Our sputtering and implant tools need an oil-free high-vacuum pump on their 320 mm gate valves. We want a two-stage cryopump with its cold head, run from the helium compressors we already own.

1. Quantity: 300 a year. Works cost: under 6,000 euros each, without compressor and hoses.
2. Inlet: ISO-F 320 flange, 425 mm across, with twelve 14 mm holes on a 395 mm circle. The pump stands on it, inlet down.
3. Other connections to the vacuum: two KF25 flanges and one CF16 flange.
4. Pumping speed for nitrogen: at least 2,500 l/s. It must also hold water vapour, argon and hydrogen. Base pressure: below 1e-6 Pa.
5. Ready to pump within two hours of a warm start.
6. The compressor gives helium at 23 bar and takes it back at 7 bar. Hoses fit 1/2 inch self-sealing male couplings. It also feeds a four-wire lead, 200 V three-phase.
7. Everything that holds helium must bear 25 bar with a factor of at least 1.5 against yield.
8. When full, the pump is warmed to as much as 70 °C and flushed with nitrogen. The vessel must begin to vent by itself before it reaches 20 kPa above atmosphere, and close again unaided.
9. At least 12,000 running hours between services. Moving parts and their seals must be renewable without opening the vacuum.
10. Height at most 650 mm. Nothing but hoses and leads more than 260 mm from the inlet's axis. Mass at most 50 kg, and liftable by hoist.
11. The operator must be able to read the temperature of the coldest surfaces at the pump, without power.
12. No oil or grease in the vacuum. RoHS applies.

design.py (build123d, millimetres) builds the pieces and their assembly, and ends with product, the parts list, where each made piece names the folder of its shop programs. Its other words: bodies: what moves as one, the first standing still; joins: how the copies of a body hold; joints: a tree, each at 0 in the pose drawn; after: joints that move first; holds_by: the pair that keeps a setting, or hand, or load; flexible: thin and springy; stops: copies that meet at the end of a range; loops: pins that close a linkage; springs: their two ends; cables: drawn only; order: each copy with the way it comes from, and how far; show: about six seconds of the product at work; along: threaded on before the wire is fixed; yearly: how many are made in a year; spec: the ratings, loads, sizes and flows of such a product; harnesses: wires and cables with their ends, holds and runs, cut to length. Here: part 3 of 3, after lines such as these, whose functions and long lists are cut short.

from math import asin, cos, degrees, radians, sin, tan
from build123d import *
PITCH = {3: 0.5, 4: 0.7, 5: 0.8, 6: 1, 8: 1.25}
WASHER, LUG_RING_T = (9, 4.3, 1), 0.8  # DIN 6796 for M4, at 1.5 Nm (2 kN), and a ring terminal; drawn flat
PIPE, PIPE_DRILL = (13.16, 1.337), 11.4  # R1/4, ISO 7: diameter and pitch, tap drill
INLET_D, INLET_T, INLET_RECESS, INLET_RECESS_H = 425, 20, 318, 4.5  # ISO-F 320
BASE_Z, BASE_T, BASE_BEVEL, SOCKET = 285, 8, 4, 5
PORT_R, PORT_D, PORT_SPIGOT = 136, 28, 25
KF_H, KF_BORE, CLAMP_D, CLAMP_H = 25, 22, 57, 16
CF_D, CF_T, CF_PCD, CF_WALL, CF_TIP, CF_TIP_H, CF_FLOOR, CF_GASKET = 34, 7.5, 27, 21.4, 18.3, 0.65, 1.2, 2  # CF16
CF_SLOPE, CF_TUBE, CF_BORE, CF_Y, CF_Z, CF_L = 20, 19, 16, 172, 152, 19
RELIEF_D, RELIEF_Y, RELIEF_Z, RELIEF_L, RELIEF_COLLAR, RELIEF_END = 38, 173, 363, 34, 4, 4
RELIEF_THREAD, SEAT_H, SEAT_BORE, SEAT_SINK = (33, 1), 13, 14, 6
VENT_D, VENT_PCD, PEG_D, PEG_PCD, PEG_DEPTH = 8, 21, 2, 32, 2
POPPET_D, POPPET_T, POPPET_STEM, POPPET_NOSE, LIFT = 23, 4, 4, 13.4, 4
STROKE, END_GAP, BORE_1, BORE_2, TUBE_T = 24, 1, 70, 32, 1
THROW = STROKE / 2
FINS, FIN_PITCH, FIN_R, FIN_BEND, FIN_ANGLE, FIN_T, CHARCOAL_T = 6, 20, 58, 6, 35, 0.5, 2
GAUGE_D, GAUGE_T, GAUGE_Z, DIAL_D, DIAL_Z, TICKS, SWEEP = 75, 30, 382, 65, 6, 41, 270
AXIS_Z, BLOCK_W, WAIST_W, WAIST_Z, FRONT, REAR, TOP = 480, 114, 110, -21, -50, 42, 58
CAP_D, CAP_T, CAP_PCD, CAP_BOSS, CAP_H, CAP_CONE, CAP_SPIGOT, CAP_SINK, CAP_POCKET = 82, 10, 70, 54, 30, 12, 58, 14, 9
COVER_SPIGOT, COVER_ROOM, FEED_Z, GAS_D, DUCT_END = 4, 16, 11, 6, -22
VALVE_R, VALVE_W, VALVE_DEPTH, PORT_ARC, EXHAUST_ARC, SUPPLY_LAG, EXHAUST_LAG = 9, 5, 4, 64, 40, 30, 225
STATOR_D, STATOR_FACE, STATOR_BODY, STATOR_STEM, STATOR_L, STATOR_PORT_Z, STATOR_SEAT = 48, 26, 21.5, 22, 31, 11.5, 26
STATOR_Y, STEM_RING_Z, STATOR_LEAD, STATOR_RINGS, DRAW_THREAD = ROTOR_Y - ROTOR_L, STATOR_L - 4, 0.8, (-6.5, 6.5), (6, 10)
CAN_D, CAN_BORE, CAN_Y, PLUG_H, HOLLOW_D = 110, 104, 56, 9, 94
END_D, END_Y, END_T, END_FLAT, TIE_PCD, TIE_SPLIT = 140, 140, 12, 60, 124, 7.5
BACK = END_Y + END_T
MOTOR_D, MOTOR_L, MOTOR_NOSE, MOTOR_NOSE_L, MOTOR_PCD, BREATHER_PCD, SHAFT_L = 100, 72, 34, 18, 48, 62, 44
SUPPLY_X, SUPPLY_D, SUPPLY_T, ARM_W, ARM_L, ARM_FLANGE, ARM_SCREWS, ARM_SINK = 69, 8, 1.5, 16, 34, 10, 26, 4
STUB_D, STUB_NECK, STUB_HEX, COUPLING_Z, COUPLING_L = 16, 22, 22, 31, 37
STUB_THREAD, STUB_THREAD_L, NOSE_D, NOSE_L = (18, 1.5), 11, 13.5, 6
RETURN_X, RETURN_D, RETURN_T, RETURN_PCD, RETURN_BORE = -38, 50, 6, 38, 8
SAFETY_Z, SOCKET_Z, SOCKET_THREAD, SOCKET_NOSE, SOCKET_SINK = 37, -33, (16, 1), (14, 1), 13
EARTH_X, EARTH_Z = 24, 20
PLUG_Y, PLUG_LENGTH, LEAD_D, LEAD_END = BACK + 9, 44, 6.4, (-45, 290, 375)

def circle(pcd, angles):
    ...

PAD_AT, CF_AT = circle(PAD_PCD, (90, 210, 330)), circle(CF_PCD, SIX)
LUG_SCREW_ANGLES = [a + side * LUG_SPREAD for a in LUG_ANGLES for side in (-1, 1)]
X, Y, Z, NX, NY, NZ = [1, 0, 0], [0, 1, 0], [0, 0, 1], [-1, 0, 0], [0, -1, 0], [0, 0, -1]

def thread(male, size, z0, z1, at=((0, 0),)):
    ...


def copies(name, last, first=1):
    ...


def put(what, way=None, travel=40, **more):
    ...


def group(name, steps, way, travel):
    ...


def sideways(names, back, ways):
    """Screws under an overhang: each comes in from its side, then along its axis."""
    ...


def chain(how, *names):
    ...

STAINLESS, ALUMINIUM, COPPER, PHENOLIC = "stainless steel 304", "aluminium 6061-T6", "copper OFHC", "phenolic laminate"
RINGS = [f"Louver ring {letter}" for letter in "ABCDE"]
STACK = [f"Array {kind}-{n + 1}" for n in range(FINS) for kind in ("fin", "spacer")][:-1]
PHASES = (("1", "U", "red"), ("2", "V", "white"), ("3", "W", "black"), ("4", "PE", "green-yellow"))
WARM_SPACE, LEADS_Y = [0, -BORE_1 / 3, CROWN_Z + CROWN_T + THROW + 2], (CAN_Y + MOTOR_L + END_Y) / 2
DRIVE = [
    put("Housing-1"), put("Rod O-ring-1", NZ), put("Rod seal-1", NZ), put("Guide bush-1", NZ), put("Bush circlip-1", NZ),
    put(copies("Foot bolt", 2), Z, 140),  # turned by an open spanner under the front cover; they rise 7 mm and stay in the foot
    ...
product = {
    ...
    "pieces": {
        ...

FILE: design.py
        "KF blank": {"bought": "KF25 blank flange", "material": STAINLESS, "finish": "polished stainless steel", "grams": 42},
        "CF port": {"bought": "CF16 half nipple, tapped, 19 long", "material": STAINLESS, "finish": "polished stainless steel", "grams": 44,
                    "threads": thread(False, (4, PITCH[4]), 0, -CF_T, CF_AT)},
        "CF blank": {"bought": "CF16 blank flange", "material": STAINLESS, "finish": "polished stainless steel", "grams": 45},
        "CF gasket": {"bought": "CF16 copper gasket", "material": COPPER, "finish": "copper", "grams": 3},
        "First foil": {"bought": "indium foil 96 x 0.2", "material": "indium", "finish": "tin", "grams": 7},
        "Second foil": {"bought": "indium foil 52 x 0.2", "material": "indium", "finish": "tin", "grams": 3},
        "Louver foil": {"bought": "indium foil 11 x 0.2", "material": "indium", "finish": "tin", "grams": 0.1},
        "Charcoal": {"bought": "activated charcoal granules on epoxy resin", "material": "charcoal", "finish": "black paint", "grams": 18},
        "Regenerator mesh": {"bought": "porous stack of copper screens, 200 mesh, 54 mm", "finish": "copper", "grams": 500},
        "Regenerator shot": {"bought": "porous bed of bismuth shot, 50 mesh", "finish": "dark grey paint", "grams": 245},
        "Filter disc": {"bought": "porous sintered bronze filter disc 25 x 2", "finish": "bronze", "grams": 5},
        "Helium coupling": {"bought": "self-sealing helium coupling 1/2 inch, male half", "material": STAINLESS, "finish": "stainless steel",
                            "inside": "black rubber", "grams": 110, "threads": thread(False, STUB_THREAD, 0, STUB_THREAD_L + 0.5)},
        "Helium relief valve": {"bought": "relief valve 27 bar, R1/4", "material": "brass C360", "finish": "brass", "grams": 50,
                                "threads": thread(True, PIPE, 0, -10)},
        "Receptacle": {"bought": "hermetic circular receptacle, 4 poles, 250 V, earthed shell", "finish": "nickel", "grams": 30,
                       "threads": thread(True, SOCKET_THREAD, 0, -SOCKET_SINK) + thread(True, SOCKET_NOSE, 4, PLUG_Y - BACK + 8)},
        "Lead plug": {"bought": "circular cable plug, 4 poles, 250 V", "finish": "nickel", "grams": 35, "threads": thread(False, SOCKET_NOSE, 0, 8)},
        "Lead socket": {"bought": "flanged circular cable plug, 4 pins, 250 V", "finish": "nickel", "grams": 40},
    },
    "bodies": {
        "frame": ["Inlet flange-1"],  # with the valve stator, which slides as its face wears
        "crank": ["Motor shaft-1", "Shaft key-1", "Crank-1", "Crank pin-1", "Crank set screw-1", "Roller inner ring-1", "Roller clip-1",
                  "Thrust washer-1", "Valve rotor-1", "Valve bearing inner ring-1"],  # the rotor floats on the pin's tip
        "roller": ["Roller outer ring-1"],
        # The cross pins let each displacer centre itself, and the seals float in their grooves: one body
        "displacers": ["Yoke-1", "Upper rod-1", "Lower rod-1", "Rod pin-1", "Displacer cap-1", "First displacer-1", "Regenerator mesh-1",
                       "First seal-1", "Seal O-ring-1", "Link pin-1", "Link set screw-1", "Second displacer-1", "Displacer plug-1", *copies("Filter disc", 2),
                       "Regenerator shot-1", *copies("Second seal", 2), "Seal expander-1"],
        "poppet": ["Poppet-1", "Poppet O-ring-1", "Relief knob-1"],
        "pointer": ["Gauge pointer-1"],
    },
    "joins": [
        # TIG welds, on the vacuum side where the torch gets there
        *chain("weld", "Inlet flange-1", "Shell-1", "Base plate-1", "Neck-1", "Neck flange-1"), ["CF port-1", "Shell-1", "weld"],
        *[[c, "Base plate-1", "weld"] for c in copies("Boss", 4) + copies("KF port", 2) + copies("Bolted port", 2)],
        *chain("weld", "Elbow flange-1", "Elbow-1", "Relief seat-1"), ["Gauge-1", "Gauge stem-1", "weld"],
        # Vacuum furnace
        *chain("braze", "Cylinder flange-1", "First cylinder-1", "First station-1", "Second cylinder-1", "Second station-1"),
        *chain("braze", "Supply elbow-1", "Supply tube-1", "Supply block-1"),  # screwed to a jig that stands for cover and end plate
        # Silver brazed by torch; the capillary stands proud at both ends, so that no filler runs into it
        *chain("solder", "Gauge stem-1", "Capillary-1", "Well plug-1", "Sensor well-1"),
        # Soft solder Sn95Sb5: its antimony keeps tin pest off in the cold, and it does not anneal the copper; washed and plated afterwards
        *chain("solder", "Array disc-1", *STACK),
        *[[f"{ring}-1", spoke, "solder"] for ring in RINGS for spoke in copies("Louver spoke", 4)],
        *[[c, "Shield-1", "solder"] for c in ["Shield backing-1", *copies("Shield lug", 4)]],
        *[[*pair, "glue"] for pair in zip(copies("Charcoal", FINS), copies("Array fin", FINS))],
        # Locked threads: thread locker where it is warm, epoxy where it is cold
        ["Crank set screw-1", "Crank-1", "glue"], *[[c, "Motor-1", "glue"] for c in copies("Motor screw", 4)], ["Relief knob-1", "Poppet-1", "glue"],
        *chain("glue", "Displacer cap-1", "First displacer-1", "Link set screw-1"), ["Displacer plug-1", "Second displacer-1", "glue"],
        ["Helium coupling-1", "Supply block-1", "glue"], ["Helium coupling-2", "Return flange-1", "glue"],  # high strength, at 50 Nm
        ["Helium relief valve-1", "End plate-1", "glue"],  # sealant in the pipe thread
        *chain("press", "Upper rod-1", "Yoke-1", "Lower rod-1"), *chain("press", "Crank-1", "Crank pin-1", "Roller inner ring-1"),
        *chain("press", "Guide bush-1", "Housing-1", "Valve bearing outer ring-1"), ["Guide bush-2", "Top cap-1", "press"],
        ["Valve rotor-1", "Valve bearing inner ring-1", "press"], ["Stator pin-1", "Front cover-1", "press"],
        ["Rod pin-1", "Displacer cap-1", "press"], ["Relief bush-1", "Relief cap-1", "press"],
        *chain("snap", "Second seal-2", "Second displacer-1", "Seal expander-1"),  # sprung into their groove; they shut the lower seal in
        ["Roller clip-1", "Crank pin-1", "snap"], ["Bush circlip-1", "Housing-1", "snap"], ["Bush circlip-2", "Top cap-1", "snap"],
        *chain("clamp", "KF port-1", "KF clamp-1", "KF blank-1", "KF clamp jaw-1", "KF port-1"),
    ],
    "joints": [
        {"name": "crank", "type": "hinge", "on": "frame", "moves": "crank", "at": [0, CAN_Y, AXIS_Z], "axis": NY},
        {"name": "roller", "type": "hinge", "on": "crank", "moves": "roller", "at": [THROW, 0, AXIS_Z], "axis": NY},
        {"name": "stroke", "type": "slide", "on": "frame", "moves": "displacers", "at": [0, 0, AXIS_Z], "axis": Z, "range": [-THROW, THROW]},
        {"name": "relief", "type": "slide", "on": "frame", "moves": "poppet", "at": [0, RELIEF_Y + RELIEF_L, RELIEF_Z], "axis": Y, "range": [0, LIFT]},
        {"name": "pointer", "type": "hinge", "on": "frame", "moves": "pointer", "at": [0, -PORT_R, GAUGE_Z], "axis": NY,
         "range": [90 - SWEEP / 2, 90 + SWEEP / 2], "holds_by": "load"},
    ],
    "loops": [{"type": "slot", "between": ["displacers", "roller"], "at": [THROW, 0, AXIS_Z], "axis": NY, "along": X}],
    "stops": [{"joint": "relief", "at": 0, "between": ["Poppet-1", "Relief seat-1"]},  # it rests on its O-ring just short of this
              {"joint": "relief", "at": LIFT, "between": ["Poppet-1", "Relief bush-1"]}],
    "springs": [{"copy": "Relief spring-1", "from": ["poppet", [0, RELIEF_Y + SEAT_H + POPPET_T, RELIEF_Z]],
                 "to": ["frame", [0, RELIEF_Y + RELIEF_L - RELIEF_END, RELIEF_Z]]},
                {"copy": "Valve spring-1", "from": ["frame", [0, STATOR_Y - STATOR_SEAT, AXIS_Z]], "to": ["frame", [0, FRONT - COVER_ROOM, AXIS_Z]]}],
    "harnesses": [
        {"name": "Motor leads", "after": "Motor can-1",  # one wire to each pin, under a PTFE sleeve
         "ends": {"motor": {"on": "Motor-1", "by": "lead", "at": [0, CAN_Y + MOTOR_L, AXIS_Z + 25], "out": Y, "row": X, "pitch": 2},
                  "pins": {"on": "Receptacle-1", "by": "solder", "at": [0, BACK - SOCKET_SINK, AXIS_Z + SOCKET_Z], "out": NY, "row": X, "pitch": 3},
                  "earth": {"on": "Earth screw-1", "by": "ring M4", "at": [EARTH_X, END_Y, AXIS_Z + EARTH_Z], "out": NZ, "row": NY},
                  "bond": {"on": "Earth screw-1", "by": "ring M4", "at": [EARTH_X, END_Y - LUG_RING_T, AXIS_Z + EARTH_Z], "out": NX, "row": NY}},
         "holds": {"epoxy": {"by": "glue", "on": "End plate-1", "after": "Earth screw-1", "at": [-22, END_Y - 2, AXIS_Z - 8], "along": NZ}},
         "runs": [{"via": ["motor", 80, [-32, LEADS_Y, AXIS_Z + 25], "epoxy"], "cover": "sleeve"}, ["epoxy", 45, "pins"],
                  ["motor", 65, [-8, LEADS_Y, AXIS_Z + 5], "bond"], ["pins", 65, "earth"]],
         "wires": [*[[net, f"pins.{n}", f"motor.{n}", f"AWG22 {colour} PTFE", 0.4] for n, net, colour in PHASES[:3]],
                   ["PE", "pins.4", "earth.1", "0.75 mm2 green-yellow PTFE"], ["PE", "bond.1", "motor.4", "AWG22 green-yellow PTFE"]]},
        {"name": "Power lead",
         "ends": {"head": {"on": "Receptacle-1", "drawn": "Lead plug-1", "by": "M17 4", "at": [0, PLUG_Y + PLUG_LENGTH, AXIS_Z + SOCKET_Z], "out": Y},
                  "free": {"on": "Lead socket-1", "drawn": "Lead socket-1", "by": "M17 4", "at": LEAD_END, "out": Z}},
         "runs": [["head", 135, "free"]],
         "cables": [{"kind": "4x0.75 grey cable", "d": LEAD_D, "from": "free", "to": "head",
                     "cores": [[net, n, n, colour, 0.4] for n, net, colour in PHASES]}]},
    ],
    "order": [
        put("Inlet flange-1"), put("Shell-1", Z), put("CF port-1", Y),
        *group("base", [put("Base plate-1"), put("Neck-1", Z), put("Neck flange-1", Z),
                        put(copies("Boss", 4) + copies("KF port", 2) + copies("Bolted port", 2), Z)], Z, 40),
        put("Neck O-ring-1", Z),
        *group("cold head", [  # charged and run on the bench
            {"group": "cylinder", "steps": [put("Second station-1"), put("Second cylinder-1", Z), put("First station-1", Z),
                                            put("First cylinder-1", Z), put("Cylinder flange-1", Z)]},
            put("@cylinder"), put("Foot O-ring-1", Z), *group("drive", DRIVE, Z, 300),
            put(copies("Foot screw", 4), Z, 27), put(copies("Rear foot screw", 2), NZ)], Z, 310),
        put("Neck screw-1", path=[[0, 0, 20.5], [0, -40, 0]]), put(copies("Rear neck screw", 2), NZ),
        put("First foil-1", NZ, 270),
        *group("shield", [put("Shield-1"), put("Shield backing-1", NZ, 250), put(copies("Shield lug", 4), NZ),
                          *[put(c, [*way, 0]) for c, way in zip(copies("Lug screw", 8), circle(2, LUG_SCREW_ANGLES))]], NZ, 270),
        put(copies("Spring washer", 6), NZ, 270), put(copies("Shield screw", 6), NZ, 270),
        put("Second foil-1", NZ, 120),
        *group("array", [  # exchanged whole
            {"group": "fins", "steps": [put("Array disc-1"), *[put(c, Z) for c in STACK]]},
            put("@fins"), put(copies("Charcoal", FINS), in_place="poured")], NZ, 240),  # strewn on wet epoxy
        put(copies("Spring washer", 9, 7), NZ, 130), put(copies("Array screw", 3), NZ, 130),
        put(copies("Port O-ring", 2), Z),
        # The thermometer is charged, sealed and calibrated on the bench. It goes down through port and shield with its capillary
        # straight, which is then bent by hand until the bulb lies on the array
        {"group": "thermometer", "steps": [
            {"group": "sensor", "steps": [put("Sensor well-1"), put("Well plug-1", NY), put("Capillary-1", NY), put("Gauge stem-1", Z)]},
            put("@sensor"), put(["Gauge-1", "Gauge dial-1", "Gauge pointer-1", "Gauge glass-1"], Z)]},
        put("@thermometer", in_place="threaded"), *sideways(copies("Port screw", 6, 4), [0, 0, 14], [[60, 0, 0], [-40, 0, 0], [40, 0, 0]]),
        put("Spring washer-10", NZ, 130), put("Well screw-1", NZ, 130),
        *group("louver", [put(copies("Louver spoke", 4)), *[put(f"{ring}-1", Z) for ring in reversed(RINGS)],
                          put(copies("Louver foil", 4), Z)], NZ, 60),
        put(copies("Spring washer", 14, 11), NZ), put(copies("Louver screw", 4), NZ),
        *group("elbow", [put("Elbow flange-1"), put("Elbow-1", Z), put("Relief seat-1", Y)], Z, 15), put(copies("Port screw", 3), Z, 14),
        *group("poppet", [put("Poppet-1"), put("Poppet O-ring-1", NY)], Y, 40),
        put("Relief spring-1", Y), *group("relief cap", [put("Relief cap-1"), put("Relief bush-1", NY)], Y, 50), put("Relief knob-1", Y),
        put("KF centring ring-1", Z), put("KF O-ring-1", Z), put("KF blank-1", Z), put("KF clamp-1", NX, 25), put("KF clamp jaw-1", X),
        put("CF gasket-1", Y), put("CF blank-1", Y), put(copies("CF screw", 6), Y),
        put("Lead plug-1", Y), put("Lead socket-1", Y),  # both come on their lead, and the second hangs from it
    ],
    "show": [{"move": {"crank": 1800, "pointer": 200}, "seconds": 4.2, "steady": True},
             {"move": {"pointer": 0}, "seconds": 0.8}, {"move": {"relief": LIFT}, "seconds": 0.5}, {"move": {"relief": 0}, "seconds": 0.5}],
    "spec": {
        "mates": [["Inlet flange-1", "ISO-F320 flange", [0, 0, 0], NZ], ["CF port-1", "CF16 flange", [0, CF_Y, CF_Z], Y],
                  ["KF port-1", "KF25 flange", [PORT_R, 0, BASE_Z + KF_H], Z], ["KF port-2", "KF25 flange", [-PORT_R, 0, BASE_Z + KF_H], Z]],
        "vacuum": ["Shell-1", "Base plate-1", "Neck-1"], "mbar": 1e-9, "bake_c": 70, "range_c": [10, 35], "rpm": 72, "volts": 200, "watts": 75,
        "size": [INLET_D, None, AXIS_Z + TOP + CAP_H],
        "loads": [{"in": c, "bar": 27} for c in ("First cylinder-1", "Second cylinder-1", "Motor can-1", "Housing-1", "Supply tube-1")],  # the relief setting
        # The rod's force peaks when the supply opens, 34 degrees before dead centre (1.7 Nm), and then helps the crank up
        "work": [{"drive": "crank", "by": "motor", "out": "stroke", "travel": STROKE, "newtons": 260, "rated": 4500}],
        "flows": [
            {"of": "helium", "bar": 23, "in": [SUPPLY_X, BACK + COUPLING_Z + COUPLING_L - 4, AXIS_Z], "out": WARM_SPACE,
             "open": {"crank": SUPPLY_LAG + 270}, "shut": {"crank": EXHAUST_LAG - 90}, "bore": 4},
            {"of": "helium", "bar": 23, "in": WARM_SPACE, "out": [RETURN_X, BACK + COUPLING_Z + COUPLING_L - 4, AXIS_Z],
             "open": {"crank": EXHAUST_LAG - 90}, "shut": {"crank": SUPPLY_LAG + 270}, "bore": 4},
            {"of": "nitrogen", "bar": 0.2, "in": [0, PORT_R, BASE_Z - BASE_T + 2], "out": [VENT_PCD / 2, RELIEF_Y + RELIEF_L - 2, RELIEF_Z],
             "open": {"relief": LIFT}, "shut": {"relief": 0}}],
    },
}
